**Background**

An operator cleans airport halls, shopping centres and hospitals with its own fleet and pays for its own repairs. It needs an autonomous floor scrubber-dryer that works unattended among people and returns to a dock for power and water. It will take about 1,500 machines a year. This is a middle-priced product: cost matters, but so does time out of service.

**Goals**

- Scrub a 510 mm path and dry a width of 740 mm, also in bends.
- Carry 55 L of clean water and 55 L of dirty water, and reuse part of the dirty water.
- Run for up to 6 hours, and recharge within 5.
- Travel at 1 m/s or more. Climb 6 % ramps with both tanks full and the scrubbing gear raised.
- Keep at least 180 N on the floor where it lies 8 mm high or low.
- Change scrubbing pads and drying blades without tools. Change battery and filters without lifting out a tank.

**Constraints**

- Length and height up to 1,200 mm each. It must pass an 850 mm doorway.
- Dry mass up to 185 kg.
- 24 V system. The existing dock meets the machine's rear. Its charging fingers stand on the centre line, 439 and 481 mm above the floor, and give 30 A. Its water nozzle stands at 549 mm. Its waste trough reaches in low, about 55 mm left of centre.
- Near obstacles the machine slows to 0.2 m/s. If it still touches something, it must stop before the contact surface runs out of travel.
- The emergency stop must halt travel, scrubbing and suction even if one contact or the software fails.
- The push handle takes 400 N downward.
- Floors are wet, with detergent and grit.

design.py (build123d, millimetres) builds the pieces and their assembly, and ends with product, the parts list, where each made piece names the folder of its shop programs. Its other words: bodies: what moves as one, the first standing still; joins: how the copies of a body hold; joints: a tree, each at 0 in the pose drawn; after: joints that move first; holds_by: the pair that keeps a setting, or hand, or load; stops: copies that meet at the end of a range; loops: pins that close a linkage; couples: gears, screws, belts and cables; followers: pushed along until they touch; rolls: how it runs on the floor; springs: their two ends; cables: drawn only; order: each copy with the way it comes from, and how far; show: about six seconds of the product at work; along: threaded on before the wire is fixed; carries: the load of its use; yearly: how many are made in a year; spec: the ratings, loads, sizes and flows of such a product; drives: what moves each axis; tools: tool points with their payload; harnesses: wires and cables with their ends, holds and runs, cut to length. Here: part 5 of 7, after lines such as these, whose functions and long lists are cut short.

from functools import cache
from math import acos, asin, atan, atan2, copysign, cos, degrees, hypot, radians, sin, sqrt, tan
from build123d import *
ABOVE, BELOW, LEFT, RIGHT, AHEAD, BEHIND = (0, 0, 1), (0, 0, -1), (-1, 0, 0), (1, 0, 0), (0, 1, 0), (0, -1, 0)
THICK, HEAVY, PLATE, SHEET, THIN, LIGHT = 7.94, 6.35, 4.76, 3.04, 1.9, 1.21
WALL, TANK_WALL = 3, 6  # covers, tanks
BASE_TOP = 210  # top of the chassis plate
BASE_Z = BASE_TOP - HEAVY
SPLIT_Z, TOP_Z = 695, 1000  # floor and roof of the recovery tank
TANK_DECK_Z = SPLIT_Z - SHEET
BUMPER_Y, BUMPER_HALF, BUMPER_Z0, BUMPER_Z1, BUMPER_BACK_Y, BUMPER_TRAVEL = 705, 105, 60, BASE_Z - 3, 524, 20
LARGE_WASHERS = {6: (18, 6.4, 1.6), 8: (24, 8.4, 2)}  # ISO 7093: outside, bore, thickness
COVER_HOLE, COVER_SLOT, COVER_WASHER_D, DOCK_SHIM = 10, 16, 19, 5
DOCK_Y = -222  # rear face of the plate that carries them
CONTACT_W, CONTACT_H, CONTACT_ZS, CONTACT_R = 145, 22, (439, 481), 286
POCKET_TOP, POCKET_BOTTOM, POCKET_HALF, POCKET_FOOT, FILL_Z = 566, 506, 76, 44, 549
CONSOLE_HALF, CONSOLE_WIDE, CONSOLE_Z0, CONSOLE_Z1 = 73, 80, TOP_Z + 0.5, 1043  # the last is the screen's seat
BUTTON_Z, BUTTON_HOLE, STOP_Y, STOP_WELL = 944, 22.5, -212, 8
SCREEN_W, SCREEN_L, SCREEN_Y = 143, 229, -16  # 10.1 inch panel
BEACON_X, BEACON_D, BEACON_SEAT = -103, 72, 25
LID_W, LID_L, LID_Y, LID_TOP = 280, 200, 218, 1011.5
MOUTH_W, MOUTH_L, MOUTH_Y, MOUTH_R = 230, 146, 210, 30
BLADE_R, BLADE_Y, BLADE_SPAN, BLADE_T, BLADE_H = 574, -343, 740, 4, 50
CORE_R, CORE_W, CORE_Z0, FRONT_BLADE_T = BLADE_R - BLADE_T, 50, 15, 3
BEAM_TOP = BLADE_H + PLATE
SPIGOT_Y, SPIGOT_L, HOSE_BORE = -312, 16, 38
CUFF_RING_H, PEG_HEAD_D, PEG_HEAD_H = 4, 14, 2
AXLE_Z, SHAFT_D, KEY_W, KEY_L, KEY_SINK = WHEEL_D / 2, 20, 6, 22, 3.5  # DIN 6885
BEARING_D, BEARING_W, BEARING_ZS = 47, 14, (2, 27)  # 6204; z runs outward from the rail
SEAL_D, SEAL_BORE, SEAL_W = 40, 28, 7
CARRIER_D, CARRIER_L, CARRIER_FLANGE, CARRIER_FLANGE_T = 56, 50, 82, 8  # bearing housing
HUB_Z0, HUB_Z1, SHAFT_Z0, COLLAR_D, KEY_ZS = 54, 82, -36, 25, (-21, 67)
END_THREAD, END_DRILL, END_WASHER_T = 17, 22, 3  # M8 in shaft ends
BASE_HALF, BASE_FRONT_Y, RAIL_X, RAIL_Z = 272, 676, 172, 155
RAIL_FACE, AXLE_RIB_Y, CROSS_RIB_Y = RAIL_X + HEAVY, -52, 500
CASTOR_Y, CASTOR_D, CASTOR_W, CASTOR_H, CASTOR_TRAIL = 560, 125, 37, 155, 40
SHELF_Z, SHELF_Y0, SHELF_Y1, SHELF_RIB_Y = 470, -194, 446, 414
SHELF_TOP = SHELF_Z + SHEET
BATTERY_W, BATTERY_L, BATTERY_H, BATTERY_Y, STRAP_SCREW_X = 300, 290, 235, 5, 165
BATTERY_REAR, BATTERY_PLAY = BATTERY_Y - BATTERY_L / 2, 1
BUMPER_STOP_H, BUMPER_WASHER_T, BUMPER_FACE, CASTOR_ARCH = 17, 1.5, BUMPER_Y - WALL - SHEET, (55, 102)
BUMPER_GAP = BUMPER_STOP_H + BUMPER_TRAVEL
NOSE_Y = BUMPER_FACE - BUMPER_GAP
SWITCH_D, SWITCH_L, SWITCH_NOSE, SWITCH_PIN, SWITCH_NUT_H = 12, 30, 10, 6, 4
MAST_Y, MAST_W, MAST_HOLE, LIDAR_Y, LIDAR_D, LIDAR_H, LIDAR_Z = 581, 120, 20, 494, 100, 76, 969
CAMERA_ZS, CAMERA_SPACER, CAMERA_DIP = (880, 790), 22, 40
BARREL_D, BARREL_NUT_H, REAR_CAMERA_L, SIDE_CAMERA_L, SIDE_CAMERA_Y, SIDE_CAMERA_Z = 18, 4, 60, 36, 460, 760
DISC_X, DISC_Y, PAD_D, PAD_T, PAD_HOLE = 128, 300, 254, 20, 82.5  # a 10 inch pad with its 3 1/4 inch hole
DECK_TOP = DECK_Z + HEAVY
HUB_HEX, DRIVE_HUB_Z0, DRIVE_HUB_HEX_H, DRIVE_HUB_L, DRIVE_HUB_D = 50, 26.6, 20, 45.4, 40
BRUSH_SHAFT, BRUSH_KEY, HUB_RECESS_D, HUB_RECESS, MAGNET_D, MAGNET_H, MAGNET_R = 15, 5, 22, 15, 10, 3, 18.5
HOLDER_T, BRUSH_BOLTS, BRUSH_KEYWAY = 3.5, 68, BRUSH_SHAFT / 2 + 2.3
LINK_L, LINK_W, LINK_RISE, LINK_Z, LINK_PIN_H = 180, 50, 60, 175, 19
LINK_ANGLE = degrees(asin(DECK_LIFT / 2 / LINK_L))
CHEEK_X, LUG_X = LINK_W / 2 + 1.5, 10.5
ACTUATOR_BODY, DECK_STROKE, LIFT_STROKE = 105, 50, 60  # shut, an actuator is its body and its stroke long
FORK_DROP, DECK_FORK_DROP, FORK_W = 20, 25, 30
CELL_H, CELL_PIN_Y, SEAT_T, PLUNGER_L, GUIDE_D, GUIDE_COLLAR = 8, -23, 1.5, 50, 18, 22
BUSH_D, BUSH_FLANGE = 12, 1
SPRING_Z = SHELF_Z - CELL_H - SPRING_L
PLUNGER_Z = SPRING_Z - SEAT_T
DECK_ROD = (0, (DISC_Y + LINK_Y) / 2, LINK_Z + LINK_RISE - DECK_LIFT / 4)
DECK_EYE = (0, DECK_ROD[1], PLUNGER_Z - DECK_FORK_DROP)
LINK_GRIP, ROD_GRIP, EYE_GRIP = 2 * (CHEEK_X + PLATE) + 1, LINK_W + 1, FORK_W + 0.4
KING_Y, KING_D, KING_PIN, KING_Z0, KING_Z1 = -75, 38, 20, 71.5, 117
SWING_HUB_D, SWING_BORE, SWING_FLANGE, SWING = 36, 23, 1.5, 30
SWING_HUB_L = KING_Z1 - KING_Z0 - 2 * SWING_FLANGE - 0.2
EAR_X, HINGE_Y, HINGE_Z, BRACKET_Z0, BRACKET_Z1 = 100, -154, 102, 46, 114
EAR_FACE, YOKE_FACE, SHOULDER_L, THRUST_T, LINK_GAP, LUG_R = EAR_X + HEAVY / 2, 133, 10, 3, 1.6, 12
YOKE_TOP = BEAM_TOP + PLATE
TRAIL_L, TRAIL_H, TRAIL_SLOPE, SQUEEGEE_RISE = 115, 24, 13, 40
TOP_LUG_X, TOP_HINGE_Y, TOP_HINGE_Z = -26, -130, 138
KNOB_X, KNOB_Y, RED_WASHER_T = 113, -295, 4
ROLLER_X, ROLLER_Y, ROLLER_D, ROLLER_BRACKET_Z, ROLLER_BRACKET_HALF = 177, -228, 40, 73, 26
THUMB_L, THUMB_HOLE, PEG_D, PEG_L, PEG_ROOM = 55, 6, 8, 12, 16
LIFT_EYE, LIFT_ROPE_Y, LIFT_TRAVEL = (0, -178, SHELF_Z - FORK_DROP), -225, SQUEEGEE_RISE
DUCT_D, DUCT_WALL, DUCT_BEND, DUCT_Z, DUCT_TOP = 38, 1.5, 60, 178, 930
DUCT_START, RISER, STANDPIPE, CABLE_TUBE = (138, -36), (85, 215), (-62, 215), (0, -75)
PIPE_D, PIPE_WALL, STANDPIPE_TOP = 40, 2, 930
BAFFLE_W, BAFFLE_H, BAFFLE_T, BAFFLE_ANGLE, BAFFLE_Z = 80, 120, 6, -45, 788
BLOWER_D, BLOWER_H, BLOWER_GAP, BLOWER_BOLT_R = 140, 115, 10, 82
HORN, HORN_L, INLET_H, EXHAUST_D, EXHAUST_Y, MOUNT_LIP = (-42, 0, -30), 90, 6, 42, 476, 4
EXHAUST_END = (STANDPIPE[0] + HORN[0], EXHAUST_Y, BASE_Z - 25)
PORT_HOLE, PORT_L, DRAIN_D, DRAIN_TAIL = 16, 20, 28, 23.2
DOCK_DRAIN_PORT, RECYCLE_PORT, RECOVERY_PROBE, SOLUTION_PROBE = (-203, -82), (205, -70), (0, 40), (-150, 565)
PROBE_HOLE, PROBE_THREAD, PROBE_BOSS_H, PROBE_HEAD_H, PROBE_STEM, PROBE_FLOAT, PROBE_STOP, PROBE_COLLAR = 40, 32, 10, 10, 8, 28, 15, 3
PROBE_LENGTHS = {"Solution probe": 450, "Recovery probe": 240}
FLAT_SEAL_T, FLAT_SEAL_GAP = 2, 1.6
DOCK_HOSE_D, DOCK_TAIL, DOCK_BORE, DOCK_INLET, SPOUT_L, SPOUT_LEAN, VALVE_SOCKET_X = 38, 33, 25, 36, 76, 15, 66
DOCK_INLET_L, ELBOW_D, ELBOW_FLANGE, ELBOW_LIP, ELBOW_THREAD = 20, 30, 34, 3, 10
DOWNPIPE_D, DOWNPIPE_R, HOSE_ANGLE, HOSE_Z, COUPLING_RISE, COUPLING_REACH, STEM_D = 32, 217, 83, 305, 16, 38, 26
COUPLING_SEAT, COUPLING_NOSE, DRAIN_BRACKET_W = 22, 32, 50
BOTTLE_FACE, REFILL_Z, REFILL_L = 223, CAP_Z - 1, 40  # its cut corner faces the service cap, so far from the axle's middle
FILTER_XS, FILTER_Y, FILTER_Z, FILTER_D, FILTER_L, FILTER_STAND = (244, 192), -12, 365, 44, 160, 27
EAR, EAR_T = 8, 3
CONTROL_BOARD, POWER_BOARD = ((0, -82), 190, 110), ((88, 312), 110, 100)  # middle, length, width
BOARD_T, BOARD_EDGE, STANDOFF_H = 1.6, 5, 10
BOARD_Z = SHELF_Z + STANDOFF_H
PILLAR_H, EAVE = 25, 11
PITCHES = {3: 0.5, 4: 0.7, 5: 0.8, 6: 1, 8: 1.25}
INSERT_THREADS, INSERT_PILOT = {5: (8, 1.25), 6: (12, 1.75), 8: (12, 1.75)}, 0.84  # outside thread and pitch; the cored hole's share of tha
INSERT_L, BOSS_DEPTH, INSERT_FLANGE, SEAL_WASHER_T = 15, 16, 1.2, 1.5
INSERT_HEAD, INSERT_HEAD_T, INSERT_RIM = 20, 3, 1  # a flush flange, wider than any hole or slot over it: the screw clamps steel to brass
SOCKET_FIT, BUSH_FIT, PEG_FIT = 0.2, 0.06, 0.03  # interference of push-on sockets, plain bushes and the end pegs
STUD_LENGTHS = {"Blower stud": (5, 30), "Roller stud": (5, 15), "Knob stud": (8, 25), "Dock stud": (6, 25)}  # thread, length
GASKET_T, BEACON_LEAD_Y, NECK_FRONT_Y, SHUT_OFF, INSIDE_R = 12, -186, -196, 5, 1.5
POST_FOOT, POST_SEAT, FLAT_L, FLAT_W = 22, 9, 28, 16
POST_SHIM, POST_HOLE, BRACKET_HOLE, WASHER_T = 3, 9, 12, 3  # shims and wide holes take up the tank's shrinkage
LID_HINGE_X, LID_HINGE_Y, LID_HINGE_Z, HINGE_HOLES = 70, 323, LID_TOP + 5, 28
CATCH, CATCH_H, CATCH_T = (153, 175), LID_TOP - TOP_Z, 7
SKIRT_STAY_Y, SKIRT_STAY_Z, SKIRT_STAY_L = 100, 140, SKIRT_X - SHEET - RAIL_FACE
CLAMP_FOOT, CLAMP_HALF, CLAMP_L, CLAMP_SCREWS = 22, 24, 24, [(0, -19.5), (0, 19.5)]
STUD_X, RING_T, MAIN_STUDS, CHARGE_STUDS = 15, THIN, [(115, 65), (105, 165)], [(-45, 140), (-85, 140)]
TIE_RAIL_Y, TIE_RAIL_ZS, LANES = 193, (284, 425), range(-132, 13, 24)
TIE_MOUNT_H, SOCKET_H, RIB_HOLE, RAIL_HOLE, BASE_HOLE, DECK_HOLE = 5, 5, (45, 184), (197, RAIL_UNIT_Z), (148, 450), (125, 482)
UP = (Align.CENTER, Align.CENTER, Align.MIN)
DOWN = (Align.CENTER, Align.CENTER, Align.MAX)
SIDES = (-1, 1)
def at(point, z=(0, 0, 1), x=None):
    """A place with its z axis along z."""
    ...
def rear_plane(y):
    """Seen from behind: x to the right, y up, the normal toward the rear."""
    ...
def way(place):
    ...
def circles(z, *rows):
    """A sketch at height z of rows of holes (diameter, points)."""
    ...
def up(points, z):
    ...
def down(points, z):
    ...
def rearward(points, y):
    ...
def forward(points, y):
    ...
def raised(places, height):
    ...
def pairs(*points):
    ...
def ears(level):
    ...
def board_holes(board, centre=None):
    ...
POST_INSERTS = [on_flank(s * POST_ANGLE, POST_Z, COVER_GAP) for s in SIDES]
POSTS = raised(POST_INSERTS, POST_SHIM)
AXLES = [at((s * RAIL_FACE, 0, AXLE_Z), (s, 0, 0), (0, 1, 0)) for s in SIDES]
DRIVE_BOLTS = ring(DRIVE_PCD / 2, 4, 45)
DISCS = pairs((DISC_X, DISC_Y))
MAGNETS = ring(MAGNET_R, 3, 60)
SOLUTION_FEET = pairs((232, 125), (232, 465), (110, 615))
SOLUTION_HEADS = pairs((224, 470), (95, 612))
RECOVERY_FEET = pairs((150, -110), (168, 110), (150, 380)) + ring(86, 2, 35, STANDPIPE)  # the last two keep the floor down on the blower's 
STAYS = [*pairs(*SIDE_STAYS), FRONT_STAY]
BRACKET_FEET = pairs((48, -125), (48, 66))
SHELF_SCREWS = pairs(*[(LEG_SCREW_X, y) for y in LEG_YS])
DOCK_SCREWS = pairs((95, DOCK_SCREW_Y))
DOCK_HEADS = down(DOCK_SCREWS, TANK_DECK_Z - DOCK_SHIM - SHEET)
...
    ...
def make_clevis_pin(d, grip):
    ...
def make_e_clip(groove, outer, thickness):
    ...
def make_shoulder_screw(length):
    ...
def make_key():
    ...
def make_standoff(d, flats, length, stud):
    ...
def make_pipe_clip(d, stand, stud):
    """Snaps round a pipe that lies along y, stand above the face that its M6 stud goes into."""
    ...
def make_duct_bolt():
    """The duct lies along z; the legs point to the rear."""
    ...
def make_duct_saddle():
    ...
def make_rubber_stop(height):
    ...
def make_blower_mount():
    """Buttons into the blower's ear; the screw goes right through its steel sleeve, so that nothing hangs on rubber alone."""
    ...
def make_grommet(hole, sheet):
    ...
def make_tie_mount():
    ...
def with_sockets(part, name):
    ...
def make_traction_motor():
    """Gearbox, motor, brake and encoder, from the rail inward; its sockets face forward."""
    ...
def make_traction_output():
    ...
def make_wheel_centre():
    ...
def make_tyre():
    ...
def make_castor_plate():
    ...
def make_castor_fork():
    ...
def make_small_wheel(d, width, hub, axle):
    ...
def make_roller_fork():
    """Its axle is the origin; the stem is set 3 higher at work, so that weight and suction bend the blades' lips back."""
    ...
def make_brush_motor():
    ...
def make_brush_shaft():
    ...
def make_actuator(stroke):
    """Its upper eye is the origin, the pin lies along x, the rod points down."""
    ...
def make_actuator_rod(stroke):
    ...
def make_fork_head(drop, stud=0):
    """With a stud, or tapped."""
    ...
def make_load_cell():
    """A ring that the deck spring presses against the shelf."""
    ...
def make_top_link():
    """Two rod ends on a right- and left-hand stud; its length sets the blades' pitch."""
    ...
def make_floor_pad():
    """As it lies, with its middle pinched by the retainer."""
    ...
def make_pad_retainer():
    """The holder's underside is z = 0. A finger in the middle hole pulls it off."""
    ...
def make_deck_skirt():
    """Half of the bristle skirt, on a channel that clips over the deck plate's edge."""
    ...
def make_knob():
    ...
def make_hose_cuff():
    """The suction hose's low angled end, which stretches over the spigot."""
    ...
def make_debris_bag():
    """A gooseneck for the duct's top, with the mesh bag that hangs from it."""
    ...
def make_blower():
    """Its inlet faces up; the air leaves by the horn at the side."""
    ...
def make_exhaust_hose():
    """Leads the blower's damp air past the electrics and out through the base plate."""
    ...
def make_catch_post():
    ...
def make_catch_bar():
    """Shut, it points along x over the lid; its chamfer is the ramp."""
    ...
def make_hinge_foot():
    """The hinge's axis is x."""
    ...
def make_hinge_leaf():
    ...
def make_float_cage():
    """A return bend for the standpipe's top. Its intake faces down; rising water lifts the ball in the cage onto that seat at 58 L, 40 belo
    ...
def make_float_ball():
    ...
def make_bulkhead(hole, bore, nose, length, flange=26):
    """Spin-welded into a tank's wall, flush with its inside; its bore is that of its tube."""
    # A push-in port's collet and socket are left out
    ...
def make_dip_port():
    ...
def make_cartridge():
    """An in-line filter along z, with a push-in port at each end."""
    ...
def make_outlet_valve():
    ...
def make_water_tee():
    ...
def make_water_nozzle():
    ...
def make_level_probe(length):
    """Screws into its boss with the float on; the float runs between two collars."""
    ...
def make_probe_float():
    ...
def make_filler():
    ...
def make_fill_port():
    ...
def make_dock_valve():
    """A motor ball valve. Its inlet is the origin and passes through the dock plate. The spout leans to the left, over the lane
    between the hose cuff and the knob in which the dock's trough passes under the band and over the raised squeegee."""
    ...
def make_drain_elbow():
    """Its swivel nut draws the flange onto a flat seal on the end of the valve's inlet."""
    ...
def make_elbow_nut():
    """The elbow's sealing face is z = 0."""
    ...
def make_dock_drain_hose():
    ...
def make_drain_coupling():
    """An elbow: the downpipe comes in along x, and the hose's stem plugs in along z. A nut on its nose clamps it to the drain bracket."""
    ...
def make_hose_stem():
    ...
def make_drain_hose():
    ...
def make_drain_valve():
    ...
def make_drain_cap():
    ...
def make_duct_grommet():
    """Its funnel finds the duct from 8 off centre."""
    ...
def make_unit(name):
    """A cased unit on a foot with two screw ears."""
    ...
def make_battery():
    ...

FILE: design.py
def make_lidar():
    r = LIDAR_D / 2
    with BuildPart() as lidar:
        add(turned([(0, 0), (r, 0), (r, 39), (r - 2, 39), (r - 3, LIDAR_H - 7), (r - 1, LIDAR_H - 7), (r - 1, LIDAR_H, 4), (0, LIDAR_H)]))
        extrude(circles(0, (4, [(x, y - LIDAR_Y) for x, y in LIDAR_SCREWS])), amount=9, mode=Mode.SUBTRACT)
    return with_sockets(lidar.part, "Lidar")


def make_camera(dip=0):
    """Its back is y = 0; it looks forward, and down by dip."""
    face = at((0, 25, 0), (0, cos(radians(dip)), -sin(radians(dip))))
    with BuildPart() as camera:
        with BuildSketch(Plane.XZ):
            SlotOverall(90, 25)
        extrude(amount=-35)
        split(bisect_by=Plane(face), keep=Keep.BOTTOM)
        with Locations(*[face * Pos(x, 0) for x in (-30, -10, 20, 32)]):
            Cylinder(4, 2, mode=Mode.SUBTRACT)
        with Locations(*forward([(x, 0) for x, _ in CAMERA_SCREWS[:2]], 0)):
            Cylinder(1.5, 7, align=UP, mode=Mode.SUBTRACT)
    return with_sockets(camera.part, "Camera")


def make_barrel_camera(length, bezel=0):
    """Its back is z = 0; the optics behind its window look 20 degrees down."""
    r = BARREL_D / 2
    rim = [(r, length), (r + bezel, length), (r + bezel, length + bezel, 1)] if bezel else [(r, length, 1)]
    return with_sockets(turned([(0, 0), (r, 0), *rim, (r - 2, length + bezel), (r - 2.5, length + bezel - 0.8), (0, length + bezel - 0.8)]), "Barrel camera")


def make_screen():
    with BuildPart() as screen:
        for inset, amount in ((0, 2), (14, -9)):
            with BuildSketch():
                RectangleRounded(SCREEN_W - 0.7 * inset, SCREEN_L - inset, 5)
            extrude(amount=amount)
        with Locations((0, 30, -9)):
            Box(60, 50, 10, align=DOWN)
    return with_sockets(screen.part, "Touch screen")


def make_stop_button():
    """The short one-piece kind: both contacts lie inside the barrel, and four solder tabs stand below it."""
    with BuildPart() as button:
        add(turned([(0, -18), (11, -18), (11, 0), (14.5, 0), (14.5, 5), (9, 5), (9, 9), (20, 9), (20, 15, 2), (11, 20, 8), (0, 20)]))
        with Locations((0, 0, -18)):
            with GridLocations(4, 0, 4, 1):
                Box(0.5, 2.8, 7, align=DOWN)
    return button.part


def make_power_button():
    return turned([(0, -14), (11, -14), (11, 0), (15.5, 0), (15, 2), (11, 2.5), (10.5, 1.5), (10, 2.5), (0, 3)])


def make_bumper_switch():
    """Two nuts set its plunger to touch the bumper plate."""
    r, bore = SWITCH_D / 2, SWITCH_PIN / 2 + 0.05
    return turned([(0, -SWITCH_L), (r, -SWITCH_L), (r, SWITCH_NOSE), (bore, SWITCH_NOSE), (bore, 4 - SWITCH_L), (0, 4 - SWITCH_L)])


def make_switch_plunger():
    return turned([(0, -2), (SWITCH_PIN / 2, -2), (SWITCH_PIN / 2, BUMPER_GAP, 2), (0, BUMPER_GAP)])


def make_beacon_base():
    r = BEACON_D / 2
    return turned([(0, -9), (4, -9), (4, 0), (r - 6, 0), (r - 1, 8, 4), (r - 1, 21), (0, 21)])


def make_beacon_lens():
    r = BEACON_D / 2
    return turned([(r - 3, 21), (r, 21), (r - 1, 42, 11), (0, 44), (0, 41), (r - 4, 39, 8)])


def each(places, piece):
    return [place * piece for place in places]


def screws(name):
    return each(SCREWS[name][1], make_screw(SCREWS[name][0]))


if __name__ == "__main__":
    bearings = [axle * Pos(0, 0, z) for axle in AXLES for z in BEARING_ZS]
    assembly = Compound(children=[
        make_base_plate(),  # Base plate-1
        at((-RAIL_FACE, 0, 0), RIGHT) * make_pump_rail(),  # Pump rail-1
        at((RAIL_X, 0, 0), RIGHT) * make_side_rail(),  # Side rail-1
        rear_plane(AXLE_RIB_Y + HEAVY).location * make_axle_rib(),  # Axle rib-1
        rear_plane(CROSS_RIB_Y + PLATE).location * make_cross_rib(),  # Cross rib-1
        rear_plane(NOSE_Y).location * make_nose_plate(),  # Nose plate-1
        make_castor_pedestal(),  # Castor pedestal-1
        *each([at((x, 0, 0), (1, 0, 0)) for x in (-CHEEK_X - PLATE, CHEEK_X)], make_link_post()),  # Link post
        LEGS[1] * make_fuse_leg(),  # Fuse leg-1
        *each(LEGS[:1] + LEGS[2:], make_shelf_leg()),  # Shelf leg
        at(HOSE_WAY * (DOWNPIPE_R + COUPLING_SEAT), HOSE_WAY, (-HOSE_WAY.Y, HOSE_WAY.X, 0)) * make_drain_bracket(),  # Drain bracket-1
        Pos(*EXHAUST_END[:2], BASE_TOP) * make_hose_guide(),  # Hose guide-1
        make_filter_post(),  # Filter post-1
        Pos(0, KING_Y) * make_king_post(),  # King post-1
        *each(rearward([(0, z) for z in TIE_RAIL_ZS], TIE_RAIL_Y), make_tie_rail()),  # Tie rail
        make_shelf(),  # Shelf-1
        rear_plane(SHELF_RIB_Y).location * make_shelf_rib(),  # Shelf rib-1
        Pos(DECK_EYE[:2]) * make_plunger_guide(),  # Plunger guide-1
        make_battery_strap(),  # Battery strap-1
        rear_plane(BATTERY_REAR + BATTERY_L + PLATE).location * make_battery_stop(),  # Battery stop-1
        make_battery_clamp(),  # Battery clamp-1
        make_dock_plate(),  # Dock plate-1
        make_tank_deck(),  # Tank deck-1
        *each(down(DOCK_SCREWS, SPLIT_Z), make_clinch_stud("Dock stud")),  # Dock stud
        *each(down(DOCK_SCREWS, TANK_DECK_Z), make_dock_shim()),  # Dock shim
        *each(up(SOLUTION_HEADS, SPLIT_Z) + DOCK_HEADS, tube(*LARGE_WASHERS[6])),  # Deck washer
        *each(raised(DOCK_HEADS, LARGE_WASHERS[6][2]), make_nut(6, 10, 5.2)),  # Dock head nut
        *each(down(SOLUTION_FEET, BASE_Z) + down(RECOVERY_FEET, TANK_DECK_Z), tube(*LARGE_WASHERS[8])),  # Tank washer
        make_sensor_mast(),  # Sensor mast-1
        *each(down(ears(SHELF_TOP), SHELF_Z) + FILTER_NUTS + forward(DOCK_NUTS, DOCK_Y + SHEET) + down(ears(SPLIT_Z), TANK_DECK_Z) + rearward(POWER_COVER_SCREWS, SHELF_Y1 - SHEET / 2) + FUSE_NUTS, make_clinch_nut(4)),  # Small clinch nut
        *each(down(SHELF_SCREWS, SHELF_Z - SHEET) + rearward([(0, LIFT_CLIP_Z)], DOCK_Y) + forward(FILTER_CLIPS, FILTER_Y + SHEET), make_clinch_nut(6)),  # Large clinch nut

        *each(AXLES, make_traction_motor()),  # Traction motor
        *each(AXLES, make_traction_output()),  # Traction output
        *each(AXLES, make_bearing_housing()),  # Bearing housing
        *each(bearings, tube(BEARING_D, 28.8, BEARING_W)),  # Bearing outer ring
        *each(bearings, tube(28.6, SHAFT_D, BEARING_W)),  # Bearing inner ring
        *each(raised(AXLES, CARRIER_L - SEAL_W - 0.5), tube(SEAL_D + 0.2, SEAL_BORE, SEAL_W)),  # Shaft seal
        *each(AXLES, make_wheel_shaft()),  # Wheel shaft
        *each(raised(AXLES, BEARING_ZS[1] + BEARING_W), make_seal_sleeve()),  # Seal sleeve
        *each([axle * Pos(0, 0, z) for axle in AXLES for z in KEY_ZS], make_key()),  # Key
        *each(AXLES, make_wheel_centre()),  # Wheel centre
        *each(AXLES, make_tyre()),  # Tyre
        *each(raised(AXLES, HUB_Z1) + down([(0, KING_Y)], KING_Z0), tube(30, 8.4, END_WASHER_T)),  # End washer
        Pos(0, CASTOR_Y, CASTOR_H) * make_castor_plate(),  # Castor plate-1
        Pos(0, CASTOR_Y, CASTOR_H) * make_castor_fork(),  # Castor fork-1
        at(CASTOR_AXLE, (1, 0, 0)) * make_small_wheel(CASTOR_D, CASTOR_W, 43.6, 10),  # Castor wheel-1

        make_deck_plate(),  # Deck plate-1
        *each([at((x, 0, 0), (1, 0, 0)) for x in (-CHEEK_X - PLATE, CHEEK_X)], make_deck_cheek()),  # Deck cheek
        *each([Location(p, (LINK_ANGLE, 0, 0)) for p in LINK_PIVOTS], make_deck_link()),  # Deck link
        *each([Location(DECK_ROD, (LINK_ANGLE, 0, 0)) * at((x, 0, 0), RIGHT) for x in (-LUG_X - PLATE, LUG_X)], make_rod_lug()),  # Rod lug
        *each([at((s * LINK_W / 2, *p[1:]), (s, 0, 0)) for ends in zip(LINK_PIVOTS, DECK_PIVOTS) for p in ends for s in SIDES]
              + TRAIL_BUSHES + GUIDE_BUSHES + forward(BUMPER_MOUNTS, NOSE_Y), make_bush(10.04, BUSH_D + BUSH_FIT, 4, 18, BUSH_FLANGE)),  # Pivot bush
        *each(LINK_PINS, make_clevis_pin(10, LINK_GRIP)),  # Link pin
        *each(raised(LINK_PINS, LINK_GRIP), make_e_clip(8, 16, 1)),  # Link pin clip
        ROD_PIN * make_clevis_pin(6, ROD_GRIP),  # Rod pin-1
        *each(EYE_PINS, make_clevis_pin(6, EYE_GRIP)),  # Eye pin
        *each(raised(EYE_PINS, EYE_GRIP) + raised([ROD_PIN], ROD_GRIP), make_e_clip(5, 11, 0.7)),  # Actuator pin clip
        EYES[0] * make_actuator(DECK_STROKE),  # Actuator-1
        EYES[1] * make_actuator(LIFT_STROKE),  # Squeegee actuator-1
        Pos(DECK_ROD) * make_actuator_rod(DECK_STROKE),  # Actuator rod-1
        Location(LIFT_ROD, (0, 0, 90)) * make_actuator_rod(LIFT_STROKE),  # Squeegee actuator rod-1
        at((0, DOCK_Y + SHEET, LIFT_CLIP_Z), (0, 1, 0)) * make_pipe_clip(33, LIFT_EYE[1] - DOCK_Y - SHEET, 8),  # Actuator clip-1
        EYES[1] * make_fork_head(FORK_DROP, 12),  # Fork head-1
        EYES[0] * make_fork_head(DECK_FORK_DROP),  # Deck fork head-1
        Pos(*DECK_EYE[:2], PLUNGER_Z) * tube(30, 10.4, SEAT_T),  # Seat washer-1
        Pos(*DECK_EYE[:2], SPRING_Z) * make_deck_spring(),  # Deck spring-1
        Pos(*DECK_EYE[:2], PLUNGER_Z + PLUNGER_L) * make_shoulder_screw(PLUNGER_L),  # Deck plunger-1
        *each(PLACES["Load cell"], make_load_cell()),  # Load cell
        Pos(0, LIFT_EYE[1], SHELF_TOP) * make_nut(8, 13, 6.8),  # Fork nut-1
        *each(PLACES["Brush motor"], make_brush_motor()),  # Brush motor
        *each(up(DISCS, DECK_TOP), make_brush_shaft()),  # Brush motor shaft
        *each(up(DISCS, DRIVE_HUB_Z0), make_drive_hub()),  # Drive hub
        *each(down(DISCS, DRIVE_HUB_Z0 + HUB_RECESS), tube(20, 6.4, 2)),  # Hub washer
        *each([hub * Pos(x, y) for hub in up(DISCS, DRIVE_HUB_Z0) for x, y in MAGNETS], tube(MAGNET_D, 0, MAGNET_H)),  # Magnet
        *each(up(DISCS, PAD_T), make_pad_holder()),  # Pad holder
        *each(up(DISCS, PAD_T + HOLDER_T), make_keeper()),  # Keeper
        *each(up(DISCS, PAD_T + HOLDER_T + SHEET), make_nut(5, 8, 4.7)),  # Keeper nut
        *each(up(DISCS, 0), make_floor_pad()),  # Floor pad
        *each(up(DISCS, PAD_T), make_pad_retainer()),  # Pad retainer
        *each([Location((0, DISC_Y, 0), (0, 0, turn)) for turn in (180, 0)], make_deck_skirt()),  # Deck skirt
        *each(PLACES["Water nozzle"], make_water_nozzle()),  # Water nozzle
        *each(PLACES["Water tee"], make_water_tee()),  # Water tee

        SWING_HUB * make_swing_hub(),  # Swing hub-1
        *each([SWING_HUB * Rot(180, 0, 0), SWING_HUB * Pos(0, 0, SWING_HUB_L)], make_bush(KING_PIN + 0.04, SWING_BORE + BUSH_FIT, 15, 30, SWING_FLANGE)),  # Swing bush
        make_swing_bracket(),  # Swing bracket-1
        at((TOP_LUG_X, 0, 0), RIGHT) * make_swing_lug(),  # Swing lug-1
        *each([Location((0, HINGE_Y, HINGE_Z), (TRAIL_SLOPE, turn, 0)) for turn in (180, 0)], make_trailing_link()),  # Trailing link
        Location((TOP_LUG_X - SHOULDER_L / 2, *TOP_PIVOTS[0]), (TRAIL_SLOPE, 0, 0)) * make_top_link(),  # Top link-1
        *each(raised(PIVOT_SEATS, SHOULDER_L), make_shoulder_screw(SHOULDER_L)),  # Shoulder screw
        *each(raised(PIVOT_SEATS[:4], SHOULDER_L - THRUST_T), tube(20, 10.3, THRUST_T)),  # Thrust washer
        *each(PIVOT_BACKS, make_nut(8, 13, 4)),  # Pivot lock nut
        *each(rearward(SWING_STOPS, AXLE_RIB_Y), make_rubber_stop(15)),  # Swing stop
        make_squeegee_yoke(),  # Squeegee yoke-1
        *each([at((x, 0, 0), RIGHT) for x in (-YOKE_FACE - HEAVY, YOKE_FACE)], make_yoke_ear()),  # Yoke ear
        at((TOP_LUG_X, 0, 0), RIGHT) * make_yoke_lug(),  # Yoke lug-1
        make_beam_top(),  # Beam top-1

        make_beam_wall(),  # Beam wall-1
        Pos(0, SPIGOT_Y, BLADE_H) * make_spigot(),  # Spigot-1
        make_squeegee_core(),  # Squeegee core-1
        make_rear_blade(),  # Rear blade-1
        make_front_blade(),  # Front blade-1
        make_blade_strap(),  # Front strap-1
        *each(PEGS[:4], make_blade_peg()),  # Blade peg
        *each(PEGS[4:], make_end_peg()),  # End peg
        *each(raised(BLADE_SCREWS, FRONT_BLADE_T + THIN), make_thumb_screw()),  # Blade screw
        *each(END_SEALS, make_end_seal()),  # End seal
        *each(END_PLACES, make_end_clamp()),  # End clamp
        *each(END_PLACES, make_end_cap()),  # End cap
        *each(up(KNOBS, BLADE_H), make_clinch_stud("Knob stud")),  # Knob stud
        *each(up(KNOBS, YOKE_TOP), tube(36, 8.4, RED_WASHER_T)),  # Knob washer
        *each(up(KNOBS, YOKE_TOP + RED_WASHER_T), make_knob()),  # Knob
        *each([Pos(s * ROLLER_X, 0) for s in SIDES], make_roller_bracket()),  # Roller bracket
        *each(up(ROLLER_STUDS, BLADE_H), make_clinch_stud("Roller stud")),  # Roller stud
        *each(up(ROLLER_STUDS, BEAM_TOP + SHEET), make_nut(5, 8, 4.7)),  # Roller bracket nut
        *each([Pos(p) for p in ROLLER_AXLES], make_roller_fork()),  # Roller fork
        *each([at(p, (1, 0, 0)) for p in ROLLER_AXLES], make_small_wheel(ROLLER_D, 16, 18, 6)),  # Roller wheel
        *each(up(pairs((ROLLER_X, ROLLER_Y)), ROLLER_BRACKET_Z + SHEET) + down(pairs((ROLLER_X, ROLLER_Y)), ROLLER_BRACKET_Z), make_nut(8, 13, 6.8)),  # Roller nut
        CUFF_PLACE * make_hose_cuff(),  # Hose cuff-1
        CUFF_PLACE * tube(HOSE_BORE + 9.2, HOSE_BORE + 7.6, CUFF_RING_H, 0.3),  # Cuff ring-1

        make_solution_tank(),  # Solution tank-1
        make_recovery_tank(),  # Recovery tank-1
        *each(down(SOLUTION_FEET, BASE_TOP) + down(RECOVERY_FEET, SPLIT_Z), make_insert(8, head=INSERT_HEAD)),  # Foot insert
        *each(up(SOLUTION_HEADS, TANK_DECK_Z) + up(BRACKET_FEET + pairs(CATCH), TOP_Z), make_insert(6, head=INSERT_HEAD)),  # Roof insert
        *each(POST_INSERTS, make_insert(6)),  # Post insert
        *each(POST_INSERTS, tube(POST_FOOT, 6.4, POST_SHIM)),  # Post shim
        *each(SIDE_INSERTS + TOP_INSERTS + HOOD_INSERTS, make_insert(5, INSERT_FLANGE)),  # Cover insert
        *each(up(HINGE_FEET, TOP_Z), make_insert(5)),  # Hinge insert
        *each(up(MAST_SCREWS, TANK_DECK_Z), make_insert(5)),  # Deck insert
        GRIP_INSERT * make_insert(5),  # Grip insert-1
        make_suction_duct(),  # Suction duct-1
        at((*DUCT_CLIP, BASE_Z), (0, 0, -1), (DUCT_WAY.Y, -DUCT_WAY.X, 0)) * make_pipe_clip(DUCT_D, BASE_Z - DUCT_Z, 6),  # Duct clip-1
        Pos(*RISER, TIE_RAIL_ZS[1]) * make_duct_bolt(),  # Duct bolt-1
        Pos(*RISER, TIE_RAIL_ZS[1]) * make_duct_saddle(),  # Duct saddle-1
        *each(rearward(DUCT_BOLTS, TIE_RAIL_Y - SHEET), make_nut(6, 10, 5.2)),  # Duct nut
        at((*RISER, SPLIT_Z), (0, 0, -1)) * make_duct_grommet(),  # Duct grommet-1
        Pos(*RISER, DUCT_TOP) * make_debris_bag(),  # Debris bag-1
        Pos(*STANDPIPE, SPLIT_Z) * make_standpipe(),  # Standpipe-1
        Pos(*STANDPIPE, STANDPIPE_TOP) * make_float_cage(),  # Float shut off-1
        Pos(FLOAT_BALL) * make_float_ball(),  # Float ball-1
        Location((*STANDPIPE, BAFFLE_Z), (0, 0, BAFFLE_ANGLE)) * Pos((PIPE_D + BAFFLE_W) / 2, 0) * make_tank_baffle(),  # Tank baffle-1
        Pos(*CABLE_TUBE, SPLIT_Z) * make_cable_tube(),  # Cable tube-1
        *each(up(STAYS, SPLIT_Z), make_tank_stay()),  # Tank stay
        *each(PLACES["Blower"], make_blower()),  # Blower
        PLACES["Blower"][0] * Pos(0, 0, INLET_H) * make_blower_gasket(),  # Blower gasket-1
        *each(down(BLOWER_BOLTS, TANK_DECK_Z), make_blower_mount()),  # Blower mount
        *each(down(BLOWER_BOLTS, SPLIT_Z), make_clinch_stud("Blower stud")),  # Blower stud
        *each(down(BLOWER_BOLTS, TANK_DECK_Z - BLOWER_GAP - EAR_T - MOUNT_LIP), make_nut(5, 8, 4.7)),  # Blower nut
        make_exhaust_hose(),  # Exhaust hose-1
        PLACES["Blower"][0] * at(HORN, AHEAD) * Pos(0, 0, HORN_L - 13) * tube(EXHAUST_D + 1.2, EXHAUST_D - 0.4, 9),  # Exhaust clamp-1
        OUTLET * make_outlet_valve(),  # Outlet valve-1
        FILLER * make_filler(),  # Filler-1
        PORTS["Fill inlet-1"] * make_bulkhead(PORT_HOLE, 8, 21, PORT_L),  # Fill inlet-1
        PORTS["Detergent inlet-1"] * make_bulkhead(PORT_HOLE, 4, 14, PORT_L),  # Detergent inlet-1
        *each([PORTS["Tank port-1"], RECOVERY_PORT], make_bulkhead(PORT_HOLE, 6, 17, PORT_L)),  # Tank port
        at((*DOCK_DRAIN_PORT, SPLIT_Z), BELOW) * make_bulkhead(DOCK_TAIL, 27, DOCK_TAIL, 34, 44),  # Drain spigot-1
        make_dock_drain_hose(),  # Dock drain hose-1
        *each([Pos(*DOCK_DRAIN_PORT, SPLIT_Z - 26), at(DRAIN_ELBOW[2], LEFT) * Pos(0, 0, 10)], tube(DOCK_HOSE_D + 1.2, DOCK_HOSE_D - 0.4, 9)),  # Dock hose clamp
        Pos(*DRAIN_PORT, HOSE_Z + COUPLING_RISE) * make_downpipe(),  # Downpipe-1
        COUPLING * make_drain_coupling(),  # Drain coupling-1
        COUPLING * Pos(0, 0, COUPLING_SEAT + PLATE) * make_nut(COUPLING_NOSE, 41, 6),  # Coupling nut-1
        HOSE_STEM * make_hose_stem(),  # Hose stem-1
        make_drain_hose(),  # Drain hose-1
        *each([HOSE_STEM * Pos(0, 0, 8), VALVE_PLACE * Pos(0, 0, -22)], tube(DRAIN_D + 1.2, DRAIN_D - 0.4, 9)),  # Hose clamp
        VALVE_PLACE * make_drain_valve(),  # Drain valve-1
        VALVE_PLACE * make_drain_cap(),  # Drain cap-1
        VALVE_CLIP * Pos(0, 0, 0.3) * make_pipe_clip(28, VALVE_STAND, 12),  # Valve clip-1
        VALVE_CLIP_BACK * tube(18, 6.4, 1.6),  # Valve clip washer-1
        VALVE_CLIP_BACK * Pos(0, 0, 1.6) * make_nut(6, 10, 5.2),  # Valve clip nut-1
        *each(PROBES, make_bulkhead(PROBE_HOLE, PROBE_THREAD, 44, PROBE_BOSS_H, 52)),  # Probe boss
        *each(raised(PROBES, PROBE_BOSS_H), tube(41, PROBE_THREAD + 0.2, FLAT_SEAL_T)),  # Probe seal
        *each(PLACES["Solution probe"], make_level_probe(PROBE_LENGTHS["Solution probe"])),  # Solution probe
        *each(PLACES["Recovery probe"], make_level_probe(PROBE_LENGTHS["Recovery probe"])),  # Recovery probe
        PROBE_FLOATS[0] * make_probe_float(),  # Solution probe float-1
        PROBE_FLOATS[1] * make_probe_float(),  # Recovery probe float-1
        *each(PLACES["Solution pump"], make_unit("Solution pump")),  # Solution pump
        *each(PLACES["Solenoid valve"], make_unit("Solenoid valve")),  # Solenoid valve
        *each(PLACES["Dosing pump"], make_unit("Dosing pump")),  # Dosing pump
        make_detergent_bottle(),  # Detergent bottle-1
        *each(down(BOTTLE_FEET, SHELF_TOP), make_insert(5)),  # Bottle insert
        BOTTLE_OUTLET * make_dip_port(),  # Bottle outlet-1
        REFILL * make_bulkhead(PORT_HOLE, 8, 18, REFILL_L, 22),  # Refill coupling-1
        *each(PLACES["Recycling pump"], make_unit("Recycling pump")),  # Recycling pump
        *each(PLACES["Sediment filter"], make_cartridge()),  # Sediment filter
        *each(PLACES["Carbon filter"], make_cartridge()),  # Carbon filter
        *each(rearward(FILTER_CLIPS, FILTER_Y), make_pipe_clip(FILTER_D, FILTER_STAND, 8)),  # Filter clip

        make_rear_housing(),  # Rear housing-1
        make_rear_panel(),  # Rear panel-1
        make_dock_pocket(),  # Dock pocket-1
        FILL_PORT * make_fill_port(),  # Fill port-1
        at((0, DOCK_Y + SHEET, FILL_Z), (0, 1, 0)) * make_nut(14, 19, 6),  # Fill port nut-1
        *each([Pos(0, 0, z) for z in CONTACT_ZS], make_contact_carrier()),  # Contact carrier
        *each([Pos(0, 0, z) for z in CONTACT_ZS], make_charge_contact()),  # Charge contact
        *each(forward([(0, z) for z in CONTACT_ZS], 0.04 - CONTACT_R), tube(8, 0, 80)),  # Contact stud
        *each(forward([(0, z) for z in CONTACT_ZS], DOCK_Y + SHEET), make_bush(8.2, 12, 3, 22, 2)),  # Insulating bush
        *each(CONTACT_SEATS + raised(CONTACT_SEATS, 4 + RING_T), make_nut(8, 13, 4)),  # Contact nut
        *each(raised(CONTACT_SEATS, 4.5 + RING_T), make_nut_cap(13, 5)),  # Contact cap
        make_drain_cover(),  # Drain cover-1
        *each(PLACES["Dock valve"], make_dock_valve()),  # Dock valve
        make_drain_elbow(),  # Drain elbow-1
        at(DRAIN_ELBOW[0], AHEAD) * make_elbow_nut(),  # Elbow nut-1
        at(DRAIN_ELBOW[0], BEHIND) * tube(ELBOW_FLANGE, DOCK_BORE + 1, FLAT_SEAL_T),  # Elbow seal-1
        *each(forward([DOCK_VALVE], DOCK_Y + SHEET), make_nut(DOCK_INLET, 46, 6)),  # Dock valve nut
        *each(HOUSING_SCREWS + HOOD_SCREWS, tube(COVER_WASHER_D, 5.3, SEAL_WASHER_T)),  # Cover washer
        CAP_PLACE * make_service_cap(),  # Service cap-1
        make_tank_grip(),  # Tank grip-1
        make_sensor_hood(),  # Sensor hood-1
        VISOR_PLACE * make_visor(),  # Visor-1
        HOOD_HOLES[1][1][0] * make_grommet(HOOD_HOLES[1][0], WALL),  # Lidar grommet-1
        make_bumper(),  # Bumper-1
        rear_plane(BUMPER_Y - WALL).location * make_bumper_plate(),  # Bumper plate-1
        *each(rearward(BUMPER_MOUNTS, BUMPER_FACE), make_bumper_rod()),  # Bumper rod
        *each(forward(BUMPER_MOUNTS, NOSE_Y + BUSH_FLANGE), make_bumper_spring()),  # Bumper spring
        *each(BUMPER_SCREWS, tube(12, 4.3, BUMPER_WASHER_T)),  # Bumper washer
        *each(forward(BUMPER_STOPS, NOSE_Y), make_rubber_stop(BUMPER_STOP_H)),  # Bumper stop
        *each(forward(BUMPER_SWITCHES, NOSE_Y) + rearward(BUMPER_SWITCHES, NOSE_Y - HEAVY), make_nut(SWITCH_D, 17, SWITCH_NUT_H)),  # Switch nut
        *each(forward(BUMPER_SWITCHES, NOSE_Y), make_bumper_switch()),  # Bumper switch
        *each(forward(BUMPER_SWITCHES, NOSE_Y), make_switch_plunger()),  # Switch plunger
        make_left_skirt(),  # Left skirt-1
        make_right_skirt(),  # Right skirt-1
        *each(SKIRT_STAYS, make_standoff(6, 10, SKIRT_STAY_L, 8)),  # Skirt stay

        make_console_bracket(),  # Console bracket-1
        make_handlebar(),  # Handlebar-1
        *each(raised(POSTS, POST_SEAT), tube(17, 6.4, WASHER_T)),  # Post washer
        *each(up(BRACKET_FEET, TOP_Z + PLATE), tube(22, 6.4, WASHER_T)),  # Bracket washer
        make_console(),  # Console-1
        make_console_neck(),  # Console neck-1
        *each(PLACES["Touch screen"], make_screen()),  # Touch screen
        Pos(0, STOP_Y, CONSOLE_Z1 - STOP_WELL) * make_stop_button(),  # Stop button-1
        BUTTON_PLACE * make_power_button(),  # Power button-1
        *each([at((0, STOP_Y, CONSOLE_Z1 - STOP_WELL - WALL), BELOW), BUTTON_PLACE * at((0, 0, -WALL - 0.3), BELOW)], make_nut(22, 26, 4)),  # Button nut
        beacon_place() * make_beacon_clamp(),  # Beacon clamp-1
        beacon_place() * make_beacon_clamp_cap(),  # Beacon clamp cap-1
        *each([beacon_place() * p for p in down(CLAMP_SCREWS, -CLAMP_FOOT)], make_screw("ISO4762 M4x35")),  # Beacon clamp screw
        beacon_place() * Pos(0, 0, BEACON_SEAT) * make_beacon_base(),  # Beacon base-1
        beacon_place() * Pos(0, 0, BEACON_SEAT) * make_beacon_lens(),  # Beacon lens-1
        make_tank_lid(),  # Tank lid-1
        Pos(0, MOUTH_Y, LID_TOP - WALL - GASKET_T) * make_lid_gasket(),  # Lid gasket-1
        *each(up(pairs((LID_HINGE_X, LID_HINGE_Y)), LID_HINGE_Z), make_hinge_foot()),  # Hinge foot
        *each(up(pairs((LID_HINGE_X, LID_HINGE_Y)), LID_HINGE_Z), make_hinge_leaf()),  # Hinge leaf
        *each(CATCHES, make_catch_post()),  # Catch post
        *each(CATCHES, make_catch_bar()),  # Catch bar

        *each(PLACES["Battery"], make_battery()),  # Battery
        *each(raised(POLES, RING_T), make_nut(8, 13, 6.8)),  # Pole nut
        *each(raised(POLES, RING_T + 3), make_nut_cap(13, 8)),  # Pole cap
        SWITCH_STUDS[1] * make_bus_bar(),  # Bus bar-1
        *each(raised(SWITCH_STUDS, RING_T), make_nut(6, 10, 5.2)),  # Stud nut
        *each(raised(SWITCH_STUDS, RING_T + 2), make_nut_cap(10, 8)),  # Stud cap
        *each([at(*mount) for mount in MOUNTS.values()], make_tie_mount()),  # Tie mount
        *each(up(pairs(DECK_HOLE), SPLIT_Z), make_grommet(PIPE_D + 4, SHEET)),  # Deck grommet
        *each(rearward([RIB_HOLE], CROSS_RIB_Y), make_grommet(20, PLATE)),  # Rib grommet
        *each([Pos(*BASE_HOLE, BASE_TOP), at((-RAIL_FACE, *RAIL_HOLE), LEFT)], make_grommet(30, HEAVY)),  # Base grommet
        at((0, MAST_Y - SHEET, CAMERA_ZS[1]), BEHIND) * make_grommet(MAST_HOLE, SHEET),  # Mast grommet-1
        Pos(*CONTROL_BOARD[0], BOARD_Z) * make_control_board(),  # Control board-1
        Pos(*POWER_BOARD[0], BOARD_Z) * make_power_board(),  # Power board-1
        *each(up(board_holes(CONTROL_BOARD) + board_holes(POWER_BOARD), SHELF_Z), tube(4.2, 3, STANDOFF_H)),  # Board standoff
        *each(up(PILLARS, BOARD_Z + BOARD_T), make_standoff(3, 5.5, PILLAR_H, 6)),  # Cover pillar
        make_control_cover(),  # Control cover-1
        make_power_cover(),  # Power cover-1
        make_fuse_cover(),  # Fuse cover-1
        *each(PLACES["Traction driver"], make_unit("Traction driver")),  # Traction driver
        *each(PLACES["Brush driver"], make_unit("Brush driver")),  # Brush driver
        *each(PLACES["Contactor"], make_unit("Contactor")),  # Contactor
        *each(PLACES["Main fuse"], make_unit("Main fuse")),  # Main fuse
        *each(PLACES["Inertial unit"], make_unit("Inertial unit")),  # Inertial unit
        *each(PLACES["Computer"], make_unit("Computer")),  # Computer
        *each(PLACES["Lidar"], make_lidar()),  # Lidar
        *each(PLACES["Forward camera"], make_camera()),  # Forward camera
        *each(PLACES["Floor camera"], make_camera(CAMERA_DIP)),  # Floor camera
        *each(forward(CAMERA_SCREWS[2:], MAST_Y), tube(8, 3.2, CAMERA_SPACER)),  # Camera spacer
        *each(PLACES["Rear camera"], make_barrel_camera(REAR_CAMERA_L)),  # Rear camera
        *each(PLACES["Side camera"], make_barrel_camera(SIDE_CAMERA_L, 2.5)),  # Side camera
        *each(CAMERA_NUTS, make_nut(BARREL_D, 24, BARREL_NUT_H)),  # Camera nut

        *screws("Drive screw"),  # Drive screw
        *screws("Wheel bolt"),  # Wheel bolt
        *screws("Castor screw"),  # Castor screw
        *screws("Brush motor screw"),  # Brush motor screw
        *screws("Hub screw"),  # Hub screw
        *screws("Keeper screw"),  # Keeper screw
        *screws("King bolt"),  # King bolt
        *screws("Beam screw"),  # Beam screw
        *screws("End seal screw"),  # End seal screw
        *screws("Battery screw"),  # Battery screw
        *screws("Strap screw"),  # Strap screw
        *screws("Base unit screw"),  # Base unit screw
        *screws("Pump screw"),  # Pump screw
        *screws("Fuse screw"),  # Fuse screw
        *screws("Fuse cover screw"),  # Fuse cover screw
        *screws("Shelf screw"),  # Shelf screw
        *screws("Shelf unit screw"),  # Shelf unit screw
        *screws("Bottle screw"),  # Bottle screw
        *screws("Board screw"),  # Board screw
        *screws("Control cover screw"),  # Control cover screw
        *screws("Power cover screw"),  # Power cover screw
        *screws("Dock foot screw"),  # Dock foot screw
        *screws("Panel screw"),  # Panel screw
        *screws("Pocket screw"),  # Pocket screw
        *screws("Carrier screw"),  # Carrier screw
        *screws("Drain cover screw"),  # Drain cover screw
        *screws("Solution tank screw"),  # Solution tank screw
        *screws("Recovery tank screw"),  # Recovery tank screw
        *screws("Tank deck screw"),  # Tank deck screw
        *screws("Computer screw"),  # Computer screw
        *screws("Mast screw"),  # Mast screw
        *screws("Lidar screw"),  # Lidar screw
        *screws("Camera screw"),  # Camera screw
        *screws("Floor camera screw"),  # Floor camera screw
        *screws("Bracket screw"),  # Bracket screw
        *screws("Post screw"),  # Post screw
        *screws("Bar screw"),  # Bar screw
        *screws("Hoop screw"),  # Hoop screw
        *screws("Neck screw"),  # Neck screw
        *screws("Console screw"),  # Console screw
        *screws("Lid screw"),  # Lid screw
        *screws("Hinge screw"),  # Hinge screw
        *screws("Grip screw"),  # Grip screw
        *screws("Housing screw"),  # Housing screw
        *screws("Hood screw"),  # Hood screw
        *screws("Bumper screw"),  # Bumper screw
        *screws("Skirt screw"),  # Skirt screw
        *screws("Skirt stay screw"),  # Skirt stay screw
    ])


# ---------------------------------------------------------------- product


def copies(name, first, last=None):
    """copies("Pin", 3) are Pin-1 to Pin-3; copies("Pin", 3, 4) are Pin-3 and Pin-4."""
    return [f"{name}-{k}" for k in range(first if last else 1, (last or first) + 1)]


def joined(how, base, *others):
    return [[other, base, how] for other in others]


def bought(name, material, finish, grams, *threads, **more):
    return {"bought": name, "material": material, "finish": finish, "grams": grams, **({"threads": list(threads)} if threads else {}), **more}


def thread(male, d, z0, z1, spot=(0, 0), pitch=None):
    return {"male": male, "d": d, "pitch": pitch or PITCHES[d], "from": [*spot, z0], "to": [*spot, z1]}


def insert(d, flange=0, head=0):
    kind = f", standing {flange:.1f} proud" if flange else f", flange {head} x {INSERT_HEAD_T}" if head else ""
    outer, pitch = INSERT_THREADS[d]
    return bought(f"self-tapping brass insert for plastics M{d}, {outer} x {INSERT_L}{kind}", "brass", "brass", round(0.1 * (outer**2 - d**2) + head / 6), thread(False, d, flange, -INSERT_L),
                  thread(True, outer, -INSERT_HEAD_T if head else 0, -INSERT_L, pitch=-pitch))


def put(names, way_in, travel):
    return {"put": [names] if isinstance(names, str) else names, "from": list(way_in), "travel": travel}


def put_each(name, places, travel=30, first=1):
    """One step for each direction in which these copies go in."""
    steps = {}
    for k, place in enumerate(places, first):
        steps.setdefault(tuple(round(c, 5) + 0 for c in way(place)), []).append(f"{name}-{k}")
    return [put(names, direction, travel) for direction, names in steps.items()]


def drive_in(name, first=1, last=None):
    return put_each(name, SCREWS[name][1][first - 1:last], screw_size(SCREWS[name][0])[2] + 2, first)


def group(name, first, *steps):
    return {"group": name, "steps": [{"put": [first] if isinstance(first, str) else first}, *steps]}

def hinge(name, on, moves, point, axis, span=None, **more):
    return {"name": name, "type": "hinge", "on": on, "moves": moves, "at": list(point), "axis": list(axis), **({"range": span} if span else {}), **more}


BLUE, BLACK, GLOSS, RED = "#7db4e8 plastic", "#2e2d2b plastic", "#17181c plastic", "#e0452c rubber"
STEEL, STAINLESS = "mild steel S235", "stainless steel 304"
MADE = [
    (STEEL, "black paint", "Base plate, Side rail, Pump rail, Axle rib, Cross rib, Nose plate, Castor pedestal, Link post, Shelf leg, Fuse leg, Tie rail, Battery stop, Drain bracket, Hose guide, Filter post, Dock plate, Tank deck, Sensor mast"),
    (STAINLESS, "black paint", "King post"),
    (STEEL, "#33312e paint", "Console bracket"),
    ("aluminium A356", "#33312e paint", "Handlebar"),
    ("aluminium 6063-T6", "aluminium", "Beacon clamp, Beacon clamp cap"),
    (STEEL, "zinc steel", "Shelf, Shelf rib, Plunger guide, Battery strap, Battery clamp"),
    (STAINLESS, "stainless steel", "Deck plate, Deck cheek, Deck link, Rod lug, Deck spring, Swing hub, Swing bracket, Swing lug, Trailing link, Squeegee yoke, Yoke ear, Yoke lug, Front strap, Roller bracket, Suction duct, Bumper spring"),
    ("stainless steel 303", "stainless steel", "Wheel shaft, Seal sleeve, Bumper rod"),
    ("stainless steel 430", "stainless steel", "Keeper"),
    ("aluminium 6061-T6", "aluminium", "Bearing housing, Drive hub, Spigot"),
    ("aluminium 5052-H32", "aluminium", "Beam top, Beam wall, Control cover, Power cover, Fuse cover, Bumper plate"),
    ("aluminium 5052-H32", "#232323 paint", "End clamp, End cap, Left skirt, Right skirt"),
    ("copper", "nickel", "Charge contact, Bus bar"),
    ("HDPE", BLUE, "Recovery tank, Tank stay"),
    ("HDPE", BLACK, "Solution tank, Squeegee core, Standpipe, Cable tube, Tank baffle, Downpipe"),
    ("HDPE", "white plastic", "Detergent bottle"),
    ("ABS", BLUE, "Sensor hood, Tank lid"),
    ("ABS", BLACK, "Rear housing, Bumper, Drain cover"),
    ("ABS", GLOSS, "Dock pocket, Tank grip"),
    ("PC-ABS", BLACK, "Console, Console neck"),
    ("PC", GLOSS, "Rear panel"),
    ("PBT-GF30 V0", GLOSS, "Contact carrier"),
    ("PP", "#d8c9a0 plastic", "Pad holder"),
    ("TPE", BLACK, "Service cap"),
    ("acrylic", GLOSS, "Visor"),  # black to the eye, clear to the cameras' infrared
    ("rubber NR", RED, "Rear blade, Front blade, End seal"),
    ("foam", "black rubber", "Blower gasket"),
    ("FR4", "green", "Control board, Power board"),
]
TRACTION = "brushless planetary gear motor 24 V 200 W, 25:1, 15 N m, hollow keyed output 20, with 2 N m spring brake, freewheel lever for pushing by hand and 1024-line encoder"
BRUSH = "brush gear motor 24 V 150 W, 15:1, 200 rpm, 6 N m, sealed keyed shaft 15"
ACTUATOR_RATINGS = ((1500, 6, DECK_STROKE), (500, 15, LIFT_STROKE))  # N, mm/s, stroke
ACTUATOR, LIFT_ACTUATOR = (f"electric linear actuator 24 V, {force} N, {speed} mm/s, stroke {stroke}, with end switches and potentiometer" for force, speed, stroke in ACTUATOR_RATINGS)
FLOAT = "ball float shut-off with return bend and hanging cage, for a 40 mm standpipe"
WHEEL = "drive wheel 200 x 54, non-marking polyurethane on cast iron, keyed bore 20, 400 kg"
CASTOR = "sealed swivel castor 125, non-marking polyurethane, 200 kg, holes 80 x 60"
ROLLER = "stainless fixed castor 40 x 16 polyurethane, stem M8 x 40"
TORQUE_HINGE = "offset torque hinge 0.5 N m, stops at 90 degrees"
TURN_CATCH = "quarter-turn swivel catch with detents and stops, 200 N, stud M6"
ELBOW = f"flat-faced elbow with captive swivel nut M{DOCK_INLET} x 1.5 and hose tail 32"
U_BOLT = f"U-bolt M6 with saddle, for {DUCT_D} mm tube"
CUFF = f"angled cuff with stainless mouth ring, for {HOSE_BORE} mm suction hose"
PLUNGER_SWITCH = f"sealed plunger switch M{SWITCH_D} x 1, 24 V, normally closed, opens at 1 of its 24 mm travel"
BEACON = "amber LED beacon 24 V 3 W, 72 across, M8 stud"
BOUGHT = {
    **{name: {"bought": size, "material": "stainless steel", "finish": "blackened steel" if name in ("Housing screw", "Panel screw", "Grip screw", "Skirt stay screw", "Console screw", "Post screw") else "stainless steel"}
       for name, (size, _) in SCREWS.items()},
    "Traction motor": bought(TRACTION, "aluminium and steel", "grey paint", 4000, *[thread(False, 6, -HEAVY, -HEAVY - 15, p) for p in DRIVE_BOLTS]),
    "Traction output": bought(TRACTION, "steel", "steel", 220),
    "Bearing outer ring": {"bought": "BEARING 6204"},
    "Bearing inner ring": {"bought": "BEARING 6204"},
    "Shaft seal": bought("radial shaft seal 28 x 40 x 7", "rubber NBR", "black rubber", 9),
    "Key": bought("parallel key DIN 6885 A 6 x 6 x 22", "stainless steel", "stainless steel", 6),
    "Wheel centre": bought(WHEEL, "cast iron", "black paint", 2900),
    "Tyre": bought(WHEEL, "polyurethane", "#1d1d1d rubber", 570),
    "End washer": bought("heavy washer 8.4 x 30 x 3", "stainless steel", "stainless steel", 15),
    "Castor plate": bought(CASTOR, "zinc steel", "zinc steel", 295),
    "Castor fork": bought(CASTOR, "zinc steel", "zinc steel", 340),
    "Castor wheel": bought(CASTOR, "polyurethane", "grey", 350),
    "Pivot bush": bought("flanged polymer bush 10 x 12 x 5", "acetal (POM)", "grey plastic", 0.5),
    **{name: bought(f"clevis pin {d} x {grip + 3.5:.0f}, grooved for an E-clip", "stainless steel", "stainless steel", grams)
       for name, d, grip, grams in (("Link pin", 10, LINK_GRIP, 44), ("Rod pin", 6, ROD_GRIP, 13), ("Eye pin", 6, EYE_GRIP, 8))},
    "Link pin clip": {"bought": "DIN6799 8", "material": "stainless steel", "flexible": True},
    "Actuator pin clip": {"bought": "DIN6799 5", "material": "stainless steel", "flexible": True},
    "Actuator": bought(ACTUATOR, "aluminium and zinc", "aluminium", 673),
    "Actuator rod": bought(ACTUATOR, "stainless steel", "chrome", 217),
    "Squeegee actuator": bought(LIFT_ACTUATOR, "aluminium and zinc", "aluminium", 690),
    "Squeegee actuator rod": bought(LIFT_ACTUATOR, "stainless steel", "chrome", 230),
    "Deck fork head": bought("fork head 20 wide for a 6 mm pin, tapped M8", "stainless steel", "stainless steel", 85, thread(False, 8, DECK_FORK_DROP, 12.5)),
    "Deck plunger": bought(f"shoulder screw 10 x {PLUNGER_L}, M8, ISO 7379", "stainless steel", "stainless steel", 45, thread(True, 8, -PLUNGER_L, -PLUNGER_L - 13)),
    "Seat washer": bought("large washer 10.4 x 30 x 1.5", "stainless steel", "stainless steel", 8),
    "Fork head": bought("fork head 20 wide for a 6 mm pin, stud M8 x 12", "stainless steel", "stainless steel", 70, thread(True, 8, FORK_DROP, FORK_DROP + 12)),
    "Load cell": bought("through-hole load cell 1 kN with locating pin, amplified, 5 V", "stainless steel", "stainless steel", 70),
    "Fork nut": {"bought": "ISO4032 M8", "material": "stainless steel"},
    "Brush motor": bought(BRUSH, "aluminium and steel", "black paint", 3700),
    "Brush motor shaft": bought(BRUSH, "stainless steel", "stainless steel", 140, thread(False, 6, DRIVE_HUB_Z0 + HUB_RECESS + 1 - DECK_TOP, DRIVE_HUB_Z0 + HUB_RECESS + 16 - DECK_TOP)),
    "Hub washer": bought("large washer 6.4 x 20 x 2", "stainless steel", "stainless steel", 4),
    "Magnet": {"bought": "MAGNET 10x3"},
    "Floor pad": bought("red floor pad 10 inch", "felt", "#b8322e felt", 70),
    "Pad retainer": bought("snap-in centre-lock pad retainer 105", "acetal (POM)", "#d5402b plastic", 26),
    "Deck skirt": bought("clip-on splash skirt, half of a 510 mm twin deck", "rubber EPDM", "black rubber", 230),
    "Water nozzle": bought("push-in nozzle for 8 mm tube, M8", "PBT", "blue plastic", 6, thread(True, 8, 0, -8)),
    "Water tee": bought("push-in three-way manifold for 8 mm tube, stud M6", "PBT", "blue plastic", 18, thread(True, 6, 0, -6)),
    "Swing bush": bought("flanged polymer bush 20 x 23 x 16.5", "acetal (POM)", "grey plastic", 3),
    "Shoulder screw": bought("shoulder screw 10 x 10, M8, ISO 7379", "stainless steel", "stainless steel", 20, thread(True, 8, -SHOULDER_L, -SHOULDER_L - 13)),
    "Top link": bought(f"adjustable link {TRAIL_L} with two 10 mm rod ends and lock nuts", "stainless steel", "blackened steel", 150),
    "Blade screw": bought(f"knurled thumb screw M5 x {THUMB_L}", "stainless steel", "stainless steel", 22, thread(True, 5, 20 - THUMB_L, -THUMB_L)),
    "Blade peg": bought(f"tapped weld stud M5, {PEG_D} x {PEG_L}, ISO 13918", "aluminium 5052-H32", "aluminium", 1, thread(False, 5, PEG_L, 1)),
    "End peg": bought(f"sleeve nut M5, {PEG_D} x {PEG_L + SHEET:.0f}, head {PEG_HEAD_D}, knurled neck, blackened", "stainless steel", "black paint", 6, thread(False, 5, PEG_L, 1)),
    **{name: bought(f"flush-head self-clinching stud M{d} x {length}, knurled", "stainless steel", "stainless steel", round(0.006 * d * d * length), thread(True, d, 5, length)) for name, (d, length) in STUD_LENGTHS.items()},
    "Thrust washer": bought("nylon spacer washer 10.3 x 20 x 3", "PA6", "white plastic", 0.8),
    "Pivot lock nut": {"bought": "ISO4035 M8", "material": "stainless steel"},
